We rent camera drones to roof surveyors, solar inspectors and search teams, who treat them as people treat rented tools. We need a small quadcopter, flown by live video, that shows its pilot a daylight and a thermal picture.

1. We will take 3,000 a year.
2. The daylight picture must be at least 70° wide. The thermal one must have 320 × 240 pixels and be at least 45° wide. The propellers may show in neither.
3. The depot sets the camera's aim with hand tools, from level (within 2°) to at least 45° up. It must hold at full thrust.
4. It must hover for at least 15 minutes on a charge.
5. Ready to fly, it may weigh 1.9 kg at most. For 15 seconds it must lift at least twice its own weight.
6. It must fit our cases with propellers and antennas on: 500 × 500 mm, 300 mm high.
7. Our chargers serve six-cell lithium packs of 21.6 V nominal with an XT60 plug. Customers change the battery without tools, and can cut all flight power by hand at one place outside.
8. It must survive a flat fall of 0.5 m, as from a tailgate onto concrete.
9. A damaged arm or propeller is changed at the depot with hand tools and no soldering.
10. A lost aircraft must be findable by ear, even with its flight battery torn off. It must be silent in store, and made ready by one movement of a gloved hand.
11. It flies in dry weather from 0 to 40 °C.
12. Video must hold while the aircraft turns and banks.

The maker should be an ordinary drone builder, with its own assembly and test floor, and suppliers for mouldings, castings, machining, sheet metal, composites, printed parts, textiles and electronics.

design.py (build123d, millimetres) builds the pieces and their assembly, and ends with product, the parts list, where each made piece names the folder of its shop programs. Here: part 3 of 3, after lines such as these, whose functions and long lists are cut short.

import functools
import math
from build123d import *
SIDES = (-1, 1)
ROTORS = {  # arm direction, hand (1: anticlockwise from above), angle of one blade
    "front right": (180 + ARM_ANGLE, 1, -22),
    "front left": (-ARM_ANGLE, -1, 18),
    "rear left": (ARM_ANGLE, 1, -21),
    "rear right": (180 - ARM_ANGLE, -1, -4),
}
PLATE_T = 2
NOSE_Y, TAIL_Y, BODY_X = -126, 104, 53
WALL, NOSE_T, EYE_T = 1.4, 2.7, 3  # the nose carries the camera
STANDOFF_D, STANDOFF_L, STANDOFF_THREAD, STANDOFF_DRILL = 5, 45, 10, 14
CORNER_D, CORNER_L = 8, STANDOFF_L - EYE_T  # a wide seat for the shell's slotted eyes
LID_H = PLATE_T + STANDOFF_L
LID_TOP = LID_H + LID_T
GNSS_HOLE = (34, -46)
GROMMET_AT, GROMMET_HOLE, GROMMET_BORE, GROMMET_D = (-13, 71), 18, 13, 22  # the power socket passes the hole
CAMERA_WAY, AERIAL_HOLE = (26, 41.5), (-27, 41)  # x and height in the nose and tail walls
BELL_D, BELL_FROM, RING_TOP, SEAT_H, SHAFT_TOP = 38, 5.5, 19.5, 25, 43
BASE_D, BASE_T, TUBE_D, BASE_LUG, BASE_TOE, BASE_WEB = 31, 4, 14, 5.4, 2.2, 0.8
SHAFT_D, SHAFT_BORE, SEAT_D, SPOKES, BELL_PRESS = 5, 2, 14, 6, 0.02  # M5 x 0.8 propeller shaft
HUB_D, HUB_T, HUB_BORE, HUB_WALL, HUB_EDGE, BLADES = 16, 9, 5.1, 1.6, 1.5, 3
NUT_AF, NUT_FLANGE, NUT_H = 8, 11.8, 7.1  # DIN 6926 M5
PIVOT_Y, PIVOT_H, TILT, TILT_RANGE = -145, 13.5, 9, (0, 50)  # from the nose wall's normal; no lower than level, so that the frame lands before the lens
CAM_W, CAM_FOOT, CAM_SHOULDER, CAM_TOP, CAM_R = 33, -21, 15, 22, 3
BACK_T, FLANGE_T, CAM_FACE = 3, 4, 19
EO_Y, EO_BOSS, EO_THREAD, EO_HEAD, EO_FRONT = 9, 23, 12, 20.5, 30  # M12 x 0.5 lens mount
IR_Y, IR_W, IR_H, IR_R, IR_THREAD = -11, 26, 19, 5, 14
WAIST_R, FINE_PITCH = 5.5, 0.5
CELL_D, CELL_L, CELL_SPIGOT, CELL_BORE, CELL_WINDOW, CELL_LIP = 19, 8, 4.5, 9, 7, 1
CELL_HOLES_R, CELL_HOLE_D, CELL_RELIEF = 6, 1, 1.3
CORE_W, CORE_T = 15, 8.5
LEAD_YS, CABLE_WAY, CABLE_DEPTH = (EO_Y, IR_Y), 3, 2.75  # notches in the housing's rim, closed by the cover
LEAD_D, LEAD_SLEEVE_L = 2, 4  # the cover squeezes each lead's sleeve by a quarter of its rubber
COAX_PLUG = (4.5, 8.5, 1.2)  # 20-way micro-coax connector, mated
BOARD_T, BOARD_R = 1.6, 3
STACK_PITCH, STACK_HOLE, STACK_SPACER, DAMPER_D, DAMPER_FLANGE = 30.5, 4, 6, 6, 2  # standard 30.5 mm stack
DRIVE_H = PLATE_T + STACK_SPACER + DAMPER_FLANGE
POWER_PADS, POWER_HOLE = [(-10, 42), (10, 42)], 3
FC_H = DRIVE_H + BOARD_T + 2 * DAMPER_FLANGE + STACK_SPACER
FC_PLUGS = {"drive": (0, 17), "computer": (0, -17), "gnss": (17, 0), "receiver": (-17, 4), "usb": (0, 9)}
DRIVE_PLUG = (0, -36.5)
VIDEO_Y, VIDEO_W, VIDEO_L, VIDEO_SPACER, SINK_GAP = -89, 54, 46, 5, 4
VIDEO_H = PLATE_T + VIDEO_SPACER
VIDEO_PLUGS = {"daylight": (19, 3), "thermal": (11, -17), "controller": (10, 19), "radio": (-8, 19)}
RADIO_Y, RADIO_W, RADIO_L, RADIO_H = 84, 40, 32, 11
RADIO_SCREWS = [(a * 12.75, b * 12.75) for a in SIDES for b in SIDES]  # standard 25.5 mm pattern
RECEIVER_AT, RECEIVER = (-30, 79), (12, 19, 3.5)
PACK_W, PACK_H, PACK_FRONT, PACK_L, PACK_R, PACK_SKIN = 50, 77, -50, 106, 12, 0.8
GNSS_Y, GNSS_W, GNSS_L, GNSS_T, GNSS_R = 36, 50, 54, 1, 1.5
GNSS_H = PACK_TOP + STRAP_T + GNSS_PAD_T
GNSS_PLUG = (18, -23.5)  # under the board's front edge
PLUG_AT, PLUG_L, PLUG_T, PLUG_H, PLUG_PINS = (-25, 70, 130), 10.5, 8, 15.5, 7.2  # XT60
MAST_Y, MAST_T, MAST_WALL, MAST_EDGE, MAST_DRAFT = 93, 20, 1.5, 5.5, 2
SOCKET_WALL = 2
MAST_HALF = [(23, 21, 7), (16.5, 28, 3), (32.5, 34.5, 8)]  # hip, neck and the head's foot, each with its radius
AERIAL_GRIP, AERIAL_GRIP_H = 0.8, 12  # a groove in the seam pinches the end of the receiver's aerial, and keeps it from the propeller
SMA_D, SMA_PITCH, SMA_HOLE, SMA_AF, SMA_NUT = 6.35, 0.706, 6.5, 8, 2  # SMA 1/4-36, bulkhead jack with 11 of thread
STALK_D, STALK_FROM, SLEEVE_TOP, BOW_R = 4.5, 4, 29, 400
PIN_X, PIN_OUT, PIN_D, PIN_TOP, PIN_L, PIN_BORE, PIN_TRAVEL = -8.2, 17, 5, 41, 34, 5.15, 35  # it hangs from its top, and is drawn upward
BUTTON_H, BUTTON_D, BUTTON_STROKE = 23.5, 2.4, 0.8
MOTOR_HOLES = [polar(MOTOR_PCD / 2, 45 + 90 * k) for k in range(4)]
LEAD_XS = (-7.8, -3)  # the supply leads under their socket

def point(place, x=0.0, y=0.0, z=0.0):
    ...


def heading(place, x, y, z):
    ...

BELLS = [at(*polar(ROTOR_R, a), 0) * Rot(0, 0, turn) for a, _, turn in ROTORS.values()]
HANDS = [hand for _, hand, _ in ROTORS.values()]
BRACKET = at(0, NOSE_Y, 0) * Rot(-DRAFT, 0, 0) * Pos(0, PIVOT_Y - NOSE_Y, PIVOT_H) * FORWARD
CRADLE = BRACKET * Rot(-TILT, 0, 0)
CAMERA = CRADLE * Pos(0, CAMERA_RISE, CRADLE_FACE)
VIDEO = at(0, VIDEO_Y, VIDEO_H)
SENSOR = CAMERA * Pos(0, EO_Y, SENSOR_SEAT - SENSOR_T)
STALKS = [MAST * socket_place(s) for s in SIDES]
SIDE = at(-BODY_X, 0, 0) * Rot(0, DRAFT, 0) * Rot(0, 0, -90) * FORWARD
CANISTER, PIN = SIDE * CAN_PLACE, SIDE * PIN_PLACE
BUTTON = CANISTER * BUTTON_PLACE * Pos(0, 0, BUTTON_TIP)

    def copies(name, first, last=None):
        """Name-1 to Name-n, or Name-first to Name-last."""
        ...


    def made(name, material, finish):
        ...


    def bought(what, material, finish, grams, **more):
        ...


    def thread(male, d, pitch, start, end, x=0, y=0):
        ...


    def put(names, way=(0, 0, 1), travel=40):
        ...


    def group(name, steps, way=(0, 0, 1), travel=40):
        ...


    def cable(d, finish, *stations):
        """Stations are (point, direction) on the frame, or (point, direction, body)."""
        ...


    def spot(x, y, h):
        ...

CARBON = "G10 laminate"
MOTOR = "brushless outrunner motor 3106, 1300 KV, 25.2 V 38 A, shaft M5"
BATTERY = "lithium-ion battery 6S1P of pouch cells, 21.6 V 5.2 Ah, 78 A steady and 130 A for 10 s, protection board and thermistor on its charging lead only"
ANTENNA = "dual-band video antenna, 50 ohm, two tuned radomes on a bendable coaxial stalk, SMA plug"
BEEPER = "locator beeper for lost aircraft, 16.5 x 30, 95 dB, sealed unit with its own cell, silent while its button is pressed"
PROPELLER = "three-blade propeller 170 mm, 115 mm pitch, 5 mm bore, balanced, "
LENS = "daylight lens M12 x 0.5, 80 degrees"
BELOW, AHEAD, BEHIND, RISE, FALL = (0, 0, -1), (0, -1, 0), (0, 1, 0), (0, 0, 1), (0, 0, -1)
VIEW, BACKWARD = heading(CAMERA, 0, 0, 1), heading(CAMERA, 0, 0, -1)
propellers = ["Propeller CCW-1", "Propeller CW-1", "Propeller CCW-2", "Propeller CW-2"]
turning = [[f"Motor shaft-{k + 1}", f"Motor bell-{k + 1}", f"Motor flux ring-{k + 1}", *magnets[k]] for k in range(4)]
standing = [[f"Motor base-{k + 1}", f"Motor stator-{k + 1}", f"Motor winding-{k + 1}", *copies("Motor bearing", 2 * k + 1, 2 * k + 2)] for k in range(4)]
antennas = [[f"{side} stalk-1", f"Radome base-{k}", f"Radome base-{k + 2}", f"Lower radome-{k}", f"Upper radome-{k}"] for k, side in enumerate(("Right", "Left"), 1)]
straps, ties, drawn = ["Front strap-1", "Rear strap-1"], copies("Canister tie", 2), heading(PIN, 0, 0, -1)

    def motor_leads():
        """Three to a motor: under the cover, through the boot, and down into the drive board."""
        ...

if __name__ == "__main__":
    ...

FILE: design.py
    def supply_leads():
        px, py, ph = PLUG_AT
        for dx, (x, y), lane, finish in zip(LEAD_XS, POWER_PADS, (-2.4, 2.4), ("black rubber", "black rubber")):
            yield cable(4.2, finish, (spot(px + dx * 0.93 - 0.4, py, ph), FALL), (spot(px + dx * 0.93 - 0.4, py, ph - 14), FALL), (spot(GROMMET_AT[0] + lane, GROMMET_AT[1], LID_TOP + 8), FALL),
                        (spot(GROMMET_AT[0] + lane, GROMMET_AT[1], LID_H - 2), FALL), (spot((x + GROMMET_AT[0]) / 2, 59, 29), ((x - GROMMET_AT[0]) / 30, -1, 0)), (spot(x, y, DRIVE_H + BOARD_T), FALL))
            yield cable(4.2, finish, (spot(px - dx, py, ph), FALL), (spot(px - dx, py - 1, ph - 24), FALL), (spot(px - dx, PACK_FRONT + PACK_L, ph - 40), AHEAD))

    def gnss_leads():
        """Plugged at both ends: four coloured cores that gather in a sleeve beside the battery."""
        gather = (GNSS_HOLE[0] - 1, GNSS_HOLE[1], 106)
        x, y = GNSS_PLUG
        for k, finish in enumerate(("red plastic", "white plastic", "blue plastic", "black plastic")):
            yield cable(0.8, finish, (spot(x + k - 1.5, GNSS_Y + y, GNSS_H - 1.5), AHEAD), (spot(27 + k * 0.9, -14, 140 - k % 2), (0.3, -1, 0)),
                        (spot(31 + k, -49, 128 + k), (0, -0.4, -1)), (spot(*gather), FALL))
        x, y = FC_PLUGS["gnss"]
        yield cable(3, "black rubber", (spot(*gather), FALL), (spot(*GNSS_HOLE, LID_TOP + 4), FALL), (spot(*GNSS_HOLE, LID_H - 1), FALL), (spot(39, -32, 34.5), (0.3, 1, 0)),
                    (spot(44, 18, 35), BEHIND), (spot(32, 30, 35), (-1, 0, 0)), (spot(20, 18, 36), (-0.15, -1, 0)), (spot(x, y, FC_H + BOARD_T), FALL))  # this loop lets the lid lift

    def antenna_leads():
        """Each is coiled once over the radio, and pushes on to its port while the lid is lifted."""
        for s, place in zip(SIDES, STALKS):
            coil = [(22, -1, 22, (0.2, -1, 0.1)), (14, -11, 22.5, (-1, 0, 0)), (4.5, -1, 24, (0, 1, 0.1)), (13, 12, 26, (1, 0, 0.1)), (22, 4, 28, (0, -1, 0.1)), (13, -4, 30, (-1, 0, 0.2))]
            yield cable(1.8, "black plastic", (spot(s * 16.5, RADIO_Y + 10, PLATE_T + RADIO_H), RISE), *[(spot(s * x, RADIO_Y + y, h), (s * u, v, w)) for x, y, h, (u, v, w) in coil],
                        (spot(s * 1.2, MAST_Y, LID_H - 2), RISE), (spot(s * 1.2, MAST_Y, LID_TOP + 10), RISE), (spot(s * 11, MAST_Y, LID_TOP + 34), (s * 0.6, 0, 1)), (point(place, 0, 0, -SOCKET_WALL - 6), heading(place, 0, 0, 1)))

    def camera_leads():
        """Gripped in the housing's rim; their bows feed the tilt, and their plugs go on from above, through the open top."""
        (x, h), right, way = CAMERA_WAY, (1, 0, 0), BACK_T + CABLE_DEPTH / 2
        rim = [[(point(CAMERA, out, y, way), right, "camera") for out in (CAM_W / 2 - LEAD_SLEEVE_L, CAM_W / 2 + 1)] for y in LEAD_YS]
        nose = [[(spot(x, y, high), BEHIND) for y in (NOSE_Y - 2, NOSE_Y + NOSE_T + 2)] for high in (h + LEAD_D + 0.2, h)]
        (dx, dy), (tx, ty) = VIDEO_PLUGS["daylight"], VIDEO_PLUGS["thermal"]
        yield cable(LEAD_D, "black plastic", (point(SENSOR, COAX_PLUG[0] / 2, 0, -LEAD_D / 2), right, "camera"), *rim[0], (spot(x, -152, 34), (0.1, 0.6, 0.8)), *nose[0],
                    (spot(x - 1, -110, 28), (-0.2, 0.1, -1)), (point(VIDEO, dx, dy - 12, BOARD_T + 1.5), BEHIND), (point(VIDEO, dx, dy - COAX_PLUG[0] / 2, BOARD_T + LEAD_D / 2), BEHIND))
        yield cable(LEAD_D, "black plastic", (point(CAMERA, CORE_W / 2, IR_Y, way), right, "camera"), *rim[1], (spot(x - 1, -157, 15), (0, 0.4, 1)), (spot(x, -144, h - 6), (0, 0.7, 0.7)), *nose[1],
                    (spot(x - 7, -110, h - 5), (-0.7, 0.4, -0.6)), (point(VIDEO, tx, ty, BOARD_T + 12), FALL), (point(VIDEO, tx, ty, BOARD_T), FALL))

    def signal_leads():
        board, top = VIDEO_H + BOARD_T + 1.5, FC_H + BOARD_T
        edge = {name: spot(x, VIDEO_Y + y, board) for name, (x, y) in VIDEO_PLUGS.items()}
        yield cable(2.5, "white plastic", (spot(*DRIVE_PLUG, DRIVE_H + BOARD_T), RISE), (spot(-4, -24, 32), (-0.3, 1, 0.3)), (spot(-12, 2, 35), BEHIND), (spot(-7, 13.5, 34), (0.8, 0.55, -0.3)), (spot(*FC_PLUGS["drive"], top), FALL))
        yield cable(2.5, "grey plastic", (spot(*FC_PLUGS["computer"], top), RISE), (spot(4, -29, 33), AHEAD), (spot(9, -50, 20), (0, -0.7, -1)), (edge["controller"], AHEAD))
        yield cable(3, "black plastic", (edge["radio"], BEHIND), (spot(-11, -52, 22), (-0.1, 0.6, 1)), (spot(-11, -25, 40), BEHIND), (spot(-11, 14, 40), BEHIND), (spot(-2, 36, 39), (0.6, 1, -0.3)), (spot(14, 52, 20), (0.2, 0.4, -1)), (spot(14, RADIO_Y - RADIO_L / 2, 7), BEHIND))
        x, y = FC_PLUGS["receiver"]
        for k, finish in zip((-1.5, -0.5, 0.5, 1.5), ("red plastic", "white plastic", "yellow plastic", "black plastic")):
            yield cable(0.8, finish, (spot(x, y + k, top), RISE), (spot(k - 22, 16, 32 - k), (-0.2, 1, 0)), (spot(k - 23, 58, 24), (0, 1, -0.6)), (spot(RECEIVER_AT[0] + 2 + k, RECEIVER_AT[1] - 5, PLATE_T + RECEIVER[2]), FALL))
        (x, h), hip, grip = AERIAL_HOLE, MAST_HALF[0][0], LID_TOP + AERIAL_GRIP_H
        yield cable(1, "#c9a08c plastic", (spot(RECEIVER_AT[0], RECEIVER_AT[1] + 6, PLATE_T + RECEIVER[2]), RISE), (spot(-28, 92, 34), (0, 0.6, 1)), (spot(x, TAIL_Y - 4, h), BEHIND), (spot(x, TAIL_Y + 1, h), BEHIND),
                    (spot(-39, 110, 50), (0, 0, 1)), (spot(-34, 100, grip - 1), (0.6, -1, 0.25)), *[(spot(inward - hip, MAST_Y, grip), (1, 0, 0)) for inward in (-1, 4)])

    camera_steps = [
        put("Camera housing-1"), *group("sensor", [put("Sensor board-1"), put("Coax connector-1", BACKWARD)], BACKWARD), put(copies("Sensor screw", 2), BACKWARD),
        put("Thermal core-1", BACKWARD), put("Core pad-1", BACKWARD), put(copies("Lead sleeve", 2), BACKWARD), *group("camera back", [put("Camera back-1"), put("Sensor pad-1", VIEW)], BACKWARD),
        put(copies("Camera cover screw", 4), BACKWARD), put(["Daylight lens-1", "Daylight glass-1"], VIEW),
        *group("thermal optics", [put("Lens cell-1"), put("Thermal lens-1", BACKWARD)], VIEW),
        *group("cradle", [put("Cradle-1"), *[put(f"Pivot insert-{k + 1}", (s, 0, 0)) for k, s in enumerate(SIDES)]], BACKWARD), put(copies("Camera screw", 2), BACKWARD),
    ]

    mast_steps = [
        put(copies("Antenna socket", 2), BEHIND), put("Mast-2", BEHIND), put("Mast tie screw-1", AHEAD, 20), put("Mast tie screw-2", BEHIND),
        *[put(f"Socket nut-{k + 1}", heading(place, 0, 0, 1)) for k, place in enumerate(STALKS)],
    ]

    side_steps = [
        put("Side mount-1"), put(copies("Insert", 2), heading(SIDE, 0, 0, -1)), put(["Canister-1", "Canister cup-1", "Canister button-1"], heading(SIDE, 0, 0, 1)),
        *[{"put": [tie], "in_place": "tied"} for tie in ties],
    ]

    product = {
        "name": "FPV quadcopter with EO/LWIR camera",
        "yearly": 3000,
        "pieces": {
            **made("Arm", "aluminium 7075-T6", "black anodised"),
            **{k: v for name in ("Floor plate", "Bottom plate") for k, v in made(name, "aluminium 6061-T6", "black anodised").items()},  # soft enough for the press nuts to clinch
            **made("Lid", CARBON, "#151515 plastic"),
            **{k: v for name in ("Shell", "Lead cover", "Mast", "Side mount") for k, v in made(name, "ASA", "#1d1d1f plastic").items()},
            **{k: v for name in ("Nose bracket", "Cradle") for k, v in made(name, "PA6-GF30", "#1d1d1f plastic").items()},
            **made("Strap keeper", "PA6", "#55504f plastic"), **made("Pull ring", "PA6", "#c8301e plastic"), **made("Pull pin", "aluminium 6061-T6", "black anodised"),
            **{name: bought(f"round standoff M3 x {length}, {d} across, tapped at both ends, aluminium", "aluminium", "black anodised", grams,
                            threads=[thread(False, 3, 0.5, 0, STANDOFF_THREAD), thread(False, 3, 0.5, length, length - STANDOFF_THREAD)])
               for name, d, length, grams in (("Standoff", STANDOFF_D, STANDOFF_L, 1.9), ("Corner standoff", CORNER_D, CORNER_L, 5.2))},
            "Dress washer": bought("countersunk dress washer M3, 12 x 2.5, aluminium", "aluminium", "black anodised", 0.5),
            "Canister": bought(BEEPER, "ABS case", "#e0963c plastic", 8), "Canister cup": bought(BEEPER, "ABS", "#1d1d1f plastic", 0.9), "Canister button": bought(BEEPER, "acetal", "black plastic", 0.05),
            "Canister tie": bought("cable tie 4.8 x 200, nylon, 220 N, black, UV-stabilised", "PA66", "#1d1d1f plastic", 0.7, flexible=True),
            "Pin O-ring": {"bought": "ORING 3.5x1"}, "Mast tie screw": {"bought": "TAPPING 2.2x9.5", "finish": "blackened steel"},
            **made("Camera housing", "aluminium 6061-T6", "aluminium"), **made("Camera back", "aluminium 6061-T6", "aluminium"),
            "Lens cell": {**made("Lens cell", "aluminium 6061-T6", "aluminium")["Lens cell"], "threads": [thread(True, IR_THREAD, FINE_PITCH, -CELL_SPIGOT, -CELL_RELIEF)]},
            **made("Heat spreader", "aluminium 6063-T6", "black anodised"),
            **{k: v for name in ("Sensor pad", "Core pad", "Module pad") for k, v in made(name, "silicone", "#8fa5c4 rubber").items()},
            **{k: v for name in ("Drive board", "Flight controller", "Video board", "Sensor board", "GNSS board") for k, v in made(name, "FR4", "#26222b plastic").items()},
            **made("Battery mat", "foam", "#303030 rubber"), **made("GNSS pad", "foam", "#3a3838 rubber"),
            "Motor base": bought(MOTOR, "aluminium 7075", "black anodised", 4, threads=[thread(False, 3, 0.5, 0, BASE_T, x, y) for x, y in MOTOR_HOLES]),
            "Motor stator": bought(MOTOR, "silicon steel", "dark grey paint", 13.2),
            "Motor winding": bought(MOTOR, "copper", "copper", 8.2),  # the wire fills 60% of the coils' shape
            "Motor bearing": bought(MOTOR, "bearing steel", "steel", 2),  # 604ZZ
            "Motor shaft": bought(MOTOR, "titanium", "steel", 2.7, threads=[thread(True, SHAFT_D, 0.8, SEAT_H + HUB_T - 2, SHAFT_TOP)]),
            "Motor bell": bought(MOTOR, "aluminium 7075", "black anodised", 5.4),
            "Motor flux ring": bought(MOTOR, "steel", "#1b1b1e paint", 7.1),
            "Motor magnet": bought(MOTOR, "neodymium", "nickel", 0.45),
            "Propeller CCW": bought(PROPELLER + "anticlockwise", "PC", "#5d585a plastic", 7.5), "Propeller CW": bought(PROPELLER + "clockwise", "PC", "#5d585a plastic", 7.5),
            "Propeller nut": bought("flanged lock nut M5, DIN 6926, nylon insert", "steel", "blackened steel", 1.8, threads=[thread(False, SHAFT_D, 0.8, 0, NUT_H)]),
            "Press nut": {"bought": "CLINCH M3"}, "Insert": {"bought": "INSERT M3x4"}, "Pivot insert": {"bought": "INSERT M3x4"},
            "Arm screw": {"bought": "ISO7380 M3x14"}, "Floor screw": {"bought": "ISO7380 M3x6"}, "Lid screw": {"bought": "ISO7380 M3x10", "finish": "steel"},
            "Motor screw": {"bought": "ISO7380 M3x10"}, "Stack screw": {"bought": "ISO7380 M3x30"}, "Pivot screw": {"bought": "ISO7380 M3x8", "finish": "steel"},
            "Bracket screw": {"bought": "ISO7380 M3x10"}, "Bracket nut": {"bought": "ISO10511 M3"}, "Side screw": {"bought": "ISO7380 M3x6"}, "Mast screw": {"bought": "ISO7380 M3x6"},
            "Dress screw": {"bought": "ISO10642 M3x8", "finish": "blackened steel"}, "Radio screw": {"bought": "ISO4762 M2x6"},
            "Video screw": {"bought": "ISO4762 M2x4"}, "Spacer screw": {"bought": "ISO4762 M2x4"}, "Sink screw": {"bought": "ISO4762 M2x6"},
            "Camera screw": {"bought": "ISO4762 M2x5"}, "Camera cover screw": {"bought": "ISO4762 M1.6x5"}, "Sensor screw": {"bought": "ISO4762 M1.6x4"},
            "Lid washer": {"bought": "ISO7089 M3"}, "Pivot washer": {"bought": "ISO7089 M3"}, "Stack lock nut": {"bought": "ISO10511 M3"},
            "Pivot spring washer": bought("spring lock washer M3, DIN 127 B, 3.1 x 6.2 x 0.8", "zinc steel", "zinc steel", 0.11),  # keeps the clamp pressed as the nylon settles
            "Stack nut": bought("hexagon spacer M3 x 6, threaded through, aluminium", "aluminium", "aluminium", 0.3, threads=[thread(False, 3, 0.5, 0, STACK_SPACER)]),
            "Stack spacer": bought("round spacer M3 x 6, plain, nylon", "PA6", "white plastic", 0.15),
            "Board spacer": bought("hexagon standoff M2 x 5, threaded through, 4 across flats, brass", "brass", "brass", 0.46, threads=[thread(False, 2, 0.4, 0, VIDEO_SPACER / 2), thread(False, 2, 0.4, VIDEO_SPACER, VIDEO_SPACER / 2)]),
            "Damper": bought("damping grommet M3 for a 4 mm hole, 1.6 mm board", "silicone", "yellow rubber", 0.12, flexible=True),
            "Lid grommet": bought("slit rubber grommet for an 18 mm hole, 18 x 13, 1.6 mm panel", "rubber", "black rubber", 1.4, flexible=True),
            "Lead grommet": bought("slit rubber grommet for a 6 mm hole, 6 x 2.5, 1.6 mm panel", "rubber", "black rubber", 0.3, flexible=True),
            "Lead sleeve": bought("slit silicone sleeve 3 x 2, 4 long", "silicone", "black rubber", 0.02, flexible=True),
            "Coax connector": bought("micro-coax connector, 20 ways at 0.5 mm, shielded, socket and plug, mated from above", "LCP and plated bronze", "nickel", 0.11),
            "Capacitor": bought("electrolytic capacitor 470 uF 50 V, low ESR, 12.5 x 20", "aluminium", "black plastic", 3.8),
            "Capacitor bed": bought("bead of neutral-cure silicone adhesive", "silicone", "white rubber", 0.1),
            "Video module": bought("video processor module, 5 V 2.5 W, MIPI CSI-2 and USB 2.0 in, Ethernet out, solder-down", "FR4 and tinned steel", "nickel", 4),
            "Video radio": bought("digital video radio module, 5 V 3 W, two antenna ports, finned case", "aluminium case and FR4", "grey anodised", 18, threads=[thread(False, 2, 0.4, 0, 5, x, y) for x, y in RADIO_SCREWS]),
            "Receiver": bought("radio-control receiver module, 5 V 0.3 W, serial output", "FR4", "black plastic", 1.2),
            "Thermal core": bought("thermal imaging core 320 x 240 at 12 um, 60 frames/s, USB 2.0, 3.3 V 0.3 W", "FR4 and aluminium", "dark grey paint", 3),
            "Thermal lens": bought("thermal lens 4.1 mm f/1.1, 50 degrees, two elements in a 9 mm barrel", "chalcogenide glass", "#4d5c66 plastic", 1.2),
            "Daylight lens": bought(LENS, "aluminium", "black anodised", 3, threads=[thread(True, EO_THREAD, FINE_PITCH, -9, 0)]),
            "Daylight glass": bought(LENS, "glass", "#2a1426 plastic", 2),
            "Antenna socket": bought("SMA bulkhead jack 1/4-36", "brass", "blackened steel", 1.8, threads=[thread(True, SMA_D, SMA_PITCH, -SOCKET_WALL, STALK_FROM + 5)]),
            "Socket nut": bought("hexagon nut 1/4-36 for SMA jacks", "brass", "blackened steel", 0.4, threads=[thread(False, SMA_D, SMA_PITCH, 0, SMA_NUT)]),
            **{f"{side} stalk": bought(ANTENNA, "copper and PTFE", "#17171b plastic", grams, threads=[thread(False, SMA_D, SMA_PITCH, STALK_FROM, STALK_FROM + 5)]) for side, grams in (("Right", 7), ("Left", 6.5))},
            "Radome base": bought(ANTENNA, "PC and copper", "#121216 plastic", 1.4),  # with its element
            "Lower radome": bought(ANTENNA, "PC", "#121216 plastic", 1.8), "Upper radome": bought(ANTENNA, "PC", "#121216 plastic", 1.8),
            "Battery case": bought(BATTERY, "PVC sleeve over foam", "#2b2a29 plastic", 20), "Battery cell": bought(BATTERY, "laminated foil pouch", "aluminium", 108),
            "Protection board": bought(BATTERY, "FR4", "black plastic", 11),
            **{name: bought("hook-and-loop strap 20 x 400", "fabric webbing", "#28262a fabric", 6, flexible=True) for name in ("Front strap", "Rear strap")},
            "Hook tape": bought("self-adhesive hook tape, 25 wide", "fabric webbing", "#28262a fabric", 0.24, flexible=True),
            "GNSS patch": bought("ceramic patch antenna 30 x 30 x 5, GNSS L1, pin feed, self-adhesive", "ceramic", "#e6d5c8 plastic", 16),
            "Power socket": bought("XT60 connector, male, right-angle, 60 A", "PA6 and brass", "#f2b632 plastic", 3.5),
            "Power plug": bought("XT60 connector, female, right-angle, 60 A", "PA6 and brass", "#f2b632 plastic", 3.5),
        },
        "bodies": {
            "frame": ["Floor plate-1"],
            **{f"{name} rotor": [*turning[k], propellers[k], f"Propeller nut-{k + 1}"] for k, name in enumerate(ROTORS)},
            "camera": ["Cradle-1", "Camera housing-1", "Camera back-1", "Sensor board-1", "Sensor pad-1", "Thermal core-1", "Core pad-1", "Daylight lens-1", "Daylight glass-1", "Lens cell-1", "Thermal lens-1",
                       "Coax connector-1", *copies("Sensor screw", 2), *copies("Lead sleeve", 2), *copies("Camera cover screw", 4), *copies("Camera screw", 2),
                       *copies("Pivot insert", 2), *copies("Pivot screw", 2), *copies("Pivot washer", 2), *copies("Pivot spring washer", 2)],
            "pull pin": ["Pull pin-1", "Pin O-ring-1", "Pull ring-1"],
            "beeper button": ["Canister button-1"],
        },

        "joins": [
            *[[nut, "Floor plate-1", "press"] for nut in copies("Press nut", 8)],  # clinched after anodising
            *[[f"Motor shaft-{k}", f"Motor bell-{k}", "press"] for k in range(1, 5)],
            *[[f"Lead cover-{k}", f"Arm-{k}", "glue"] for k in range(1, 5)],  # double-sided tape, which peels off when a motor is changed
            *[[f"Insert-{k + 1}", host, "press"] for k, host in enumerate(["Side mount-1", "Side mount-1", "Mast-1", "Mast-1"])],  # knurled inserts are melted in
            *[[insert, "Cradle-1", "press"] for insert in copies("Pivot insert", 2)],  # melted in likewise
            ["Capacitor-1", "Drive board-1", "solder"], ["Capacitor bed-1", "Drive board-1", "glue"], ["Capacitor-1", "Capacitor bed-1", "glue"],
            ["Video module-1", "Video board-1", "solder"], ["Coax connector-1", "Sensor board-1", "solder"], ["Coax connector-2", "Video board-1", "solder"], ["Receiver-1", "Floor plate-1", "glue"],  # on insulating foam tape
            ["Thermal core-1", "Camera housing-1", "glue"],  # bonded on its seat once the two pictures line up
            ["Module pad-1", "Video module-1", "glue"], ["Sensor pad-1", "Camera back-1", "glue"], ["Core pad-1", "Thermal core-1", "glue"],  # the pads cling by their tack
            ["Daylight lens-1", "Camera housing-1", "glue"], ["Lens cell-1", "Camera housing-1", "glue"],  # a drop of thread lock, once each is in focus
            ["Thermal lens-1", "Lens cell-1", "glue"], ["Daylight glass-1", "Daylight lens-1", "glue"],
            *[[tie, other, "tie"] for tie in ties for other in ("Canister-1", "Side mount-1")], ["Pull ring-1", "Pull pin-1", "overmould"],
            ["Lid grommet-1", "Lid-1", "snap"], ["Lead grommet-1", "Lid-1", "snap"], ["Battery mat-1", "Lid-1", "glue"], ["Front strap-1", "Strap keeper-1", "tie"],
            *[[name, other, "tie"] for name in straps for other in ("Battery case-1", "Lid-1")],  # drawn tight and closed by hook and loop
            ["Protection board-1", "Battery case-1", "glue"], ["Hook tape-1", "Battery case-1", "glue"],
            ["GNSS pad-1", "Rear strap-1", "glue"], ["GNSS pad-1", "Hook tape-1", "glue"],  # hook and loop, lifted off to change the battery
            ["GNSS board-1", "GNSS pad-1", "glue"], ["GNSS patch-1", "GNSS board-1", "solder"],
            ["Power plug-1", "Power socket-1", "press"],  # held by its split pins and pulled by hand; the pair hangs on its four leads
        ],
        "joints": [
            *[{"name": name, "type": "hinge", "on": "frame", "moves": f"{name} rotor", "at": point(place), "axis": [0, 0, hand]} for name, place, hand in zip(ROTORS, BELLS, HANDS)],
            {"name": "camera tilt", "type": "hinge", "on": "frame", "moves": "camera", "at": point(CRADLE), "axis": [-1, 0, 0], "range": [a - TILT for a in TILT_RANGE], "holds_by": ["Pivot washer-1", "Nose bracket-1"]},
            # The pin is drawn up by its ring while the aircraft stands unplugged, and pushed home after landing; its O-ring, squeezed by 17%, holds it with about 5 N
            {"name": "pull pin", "type": "slide", "on": "frame", "moves": "pull pin", "at": point(PIN), "axis": drawn, "range": [0, PIN_TRAVEL], "comes_out": True, "holds_by": ["Pin O-ring-1", "Side mount-1"]},
            {"name": "beeper button", "type": "slide", "on": "frame", "moves": "beeper button", "at": point(BUTTON), "axis": heading(BUTTON, 0, 0, 1), "range": [0, BUTTON_STROKE]},
        ],
        "stops": [{"joint": "camera tilt", "at": a - TILT, "between": ["Cradle-1", "Nose bracket-1"]} for a in TILT_RANGE] + [{"joint": "pull pin", "at": 0, "between": ["Pull ring-1", "Side mount-1"]}],
        "followers": [{"joint": "beeper button", "between": ["Canister button-1", "Pull pin-1"], "toward": 1}],
        # 7.3 mN m/A at 15 and 38 A. Hover takes 0.064 N m at 8100 rpm; the peak gives 17000 rpm in still air, and 20000 comes only in fast flight
        "drives": [{"joint": name, "by": [f"Motor stator-{k + 1}", f"Motor bell-{k + 1}"], "rated": 0.11, "peak": 0.28, "speed": 120000, "brake": False} for k, name in enumerate(ROTORS)],
        "tools": [{"on": "Camera housing-1", "at": point(CAMERA, 0, 0, CAM_FACE), "payload_kg": 0.03}],
        "balances": True,
        # Rails
        #   VBAT  21.6 V (25.2 full), 60 A: battery, XT60 pair (the main switch), two 12 AWG leads, drive board; 0.4 A of it through a 1 A fuse and the harness to the flight controller
        #         nothing in the pack can open this rail, and it takes the braking current back. A suppressor clamps it from 29 V, to 42 V at most; all parts on it bear 50 V or more
        #         the flight controller reads the shunt by its Kelvin taps and holds the four motors to 58 A together, and to 30 A after 20 s; hover takes 13 A
        #         58 A gives 40 N of thrust, 2.5 times the weight; one motor at its peak takes 27 A of it
        #   +10V  0.15 A, converter on the drive board: the four gate drivers; +3V3 0.1 A from it: the four motor controllers
        #   +5V   1.5 A, converter on the flight controller: receiver 0.06 A, satellite board 0.05 A, video board 0.7 A, video radio 0.6 A
        #   +3V3  0.3 A, regulators on the flight controller, the video board (camera) and the satellite board; 2.8 and 1.8 V from it on the sensor board
        # Motors: three 18 AWG leads each from a bridge of the drive board, 15 A steady and 38 A peak; no encoders and no brakes (back EMF)
        # Gyroscope and barometer: on the flight controller; current shunt: on the drive board, read by the harness
        # Daylight sensor (MIPI) and thermal core (USB): a micro-coax bundle each to the video board; video radio: Ethernet lead; antennas: a coax each
        # Satellite receiver and control receiver: a serial lead each to the flight controller. Stop: by radio and failsafe, then the plug
        # The locator beeper has its own cell and no lead to the aircraft
        "cables": [*motor_leads(), *supply_leads(), *gnss_leads(), *signal_leads(), *antenna_leads(), *camera_leads()],
        # Every screw that goes into metal and has no lock nut takes medium thread lock, kept off the plastics.
        # Screws that clamp the shell: the lid's corner screws take 0.25 N m, the side screws 0.15, and the bracket screws 0.15 over their lock nuts' drag.
        # The supply and satellite leads go through the lid's holes with their plugs on, and the slit grommets are seated round them
        # The lid then lifts 75 mm along the supply leads; the antenna and satellite leads are long enough to be plugged in under it.
        "order": [
            put("Floor plate-1"), put(copies("Press nut", 8)), put(copies("Stack screw", 4), BELOW), put(copies("Stack nut", 4)),
            put(copies("Arm", 4), BELOW), put("Bottom plate-1", BELOW), put(copies("Arm screw", 8), BELOW),
            *[put(standing[k] + turning[k]) for k in range(4)], put(copies("Motor screw", 16), BELOW),
            *group("drive", [put("Drive board-1"), put("Capacitor bed-1"), put("Capacitor-1"), put(copies("Damper", 4))]), put(copies("Stack spacer", 4)),
            *group("controller", [put("Flight controller-1"), put(copies("Damper", 5, 8))]), put(copies("Stack lock nut", 4)),
            *[step for k in range(1, 5) for step in (put(f"Board spacer-{k}"), put(f"Spacer screw-{k}", BELOW))],
            *group("video", [put("Video board-1"), put("Coax connector-2"), put("Video module-1"), put("Module pad-1"), put("Heat spreader-1"), put(copies("Sink screw", 4), BELOW)]),
            put(copies("Video screw", 4)),
            put("Video radio-1"), put(copies("Radio screw", 4), BELOW), put("Receiver-1"),
            put(copies("Standoff", 4)), put(copies("Corner standoff", 4)), put(copies("Floor screw", 8), BELOW), put(copies("Lead cover", 4)),
            *group("shell", [put("Shell-1"), put("Nose bracket-1", AHEAD), put(copies("Bracket screw", 4), AHEAD), put(copies("Bracket nut", 4), BEHIND, 10),
                             *group("side", side_steps, (-1, 0, 0)),
                             put(copies("Side screw", 2), (1, 0, 0), 15)], travel=60),
            *group("camera", camera_steps, heading(BRACKET, 0, 0, 1)),
            *[put(f"{name}-{k + 1}", (s, 0, 0), 15) for name in ("Pivot washer", "Pivot spring washer", "Pivot screw") for k, s in enumerate(SIDES)],
            *group("lid", [put("Lid-1"), put("Lid grommet-1"), put("Lead grommet-1"), put("Battery mat-1"), *group("mast front", [put("Mast-1"), put(copies("Insert", 3, 4), BELOW)]), put(copies("Mast screw", 2), BELOW),
                           *[{"put": [name], "in_place": "threaded"} for name in straps]]),
            put(copies("Lid washer", 4)), put(copies("Lid screw", 4)), put(copies("Dress washer", 4)), put(copies("Dress screw", 4)), *mast_steps,
            put("Power socket-1"), *[put(antenna, heading(place, 0, 0, 1)) for antenna, place in zip(antennas, STALKS)],
            put(["Battery case-1", *copies("Battery cell", 6), "Protection board-1"], AHEAD, 120),
            {"put": ["Strap keeper-1"], "along": "Front strap-1"}, put("Hook tape-1"),
            *group("satellite receiver", [put("GNSS board-1"), put("GNSS patch-1"), put("GNSS pad-1", BELOW)]),
            put(propellers), put(copies("Propeller nut", 4)), put("Power plug-1", (1, 0, 0), 12),
            *group("pull pin", [put("Pull pin-1"), put("Pull ring-1", drawn), put("Pin O-ring-1", heading(PIN, 0, 0, 1))], drawn),
        ],
        "show": [
            {"move": {"pull pin": PIN_TRAVEL}, "seconds": 1},
            {"move": {**{name: 360 for name in ROTORS}, "camera tilt": TILT_RANGE[0] - TILT}, "seconds": 1.5},
            {"move": {**{name: 2160 for name in ROTORS}, "camera tilt": TILT_RANGE[1] - TILT}, "seconds": 2, "steady": True},
            {"move": {**{name: 3600 for name in ROTORS}, "camera tilt": 0}, "seconds": 1.5, "steady": True},
            {"move": {"pull pin": 0}, "seconds": 0.5},
        ],
        "spec": {
            "grams": 1400,
            "volts": 21.6,
            "loads": [{"on": f"Motor base-{k}", "newtons": 17.5, "way": [0, 0, 1]} for k in range(1, 5)],  # thrust at the peak torque, 17000 rpm
        },
    }
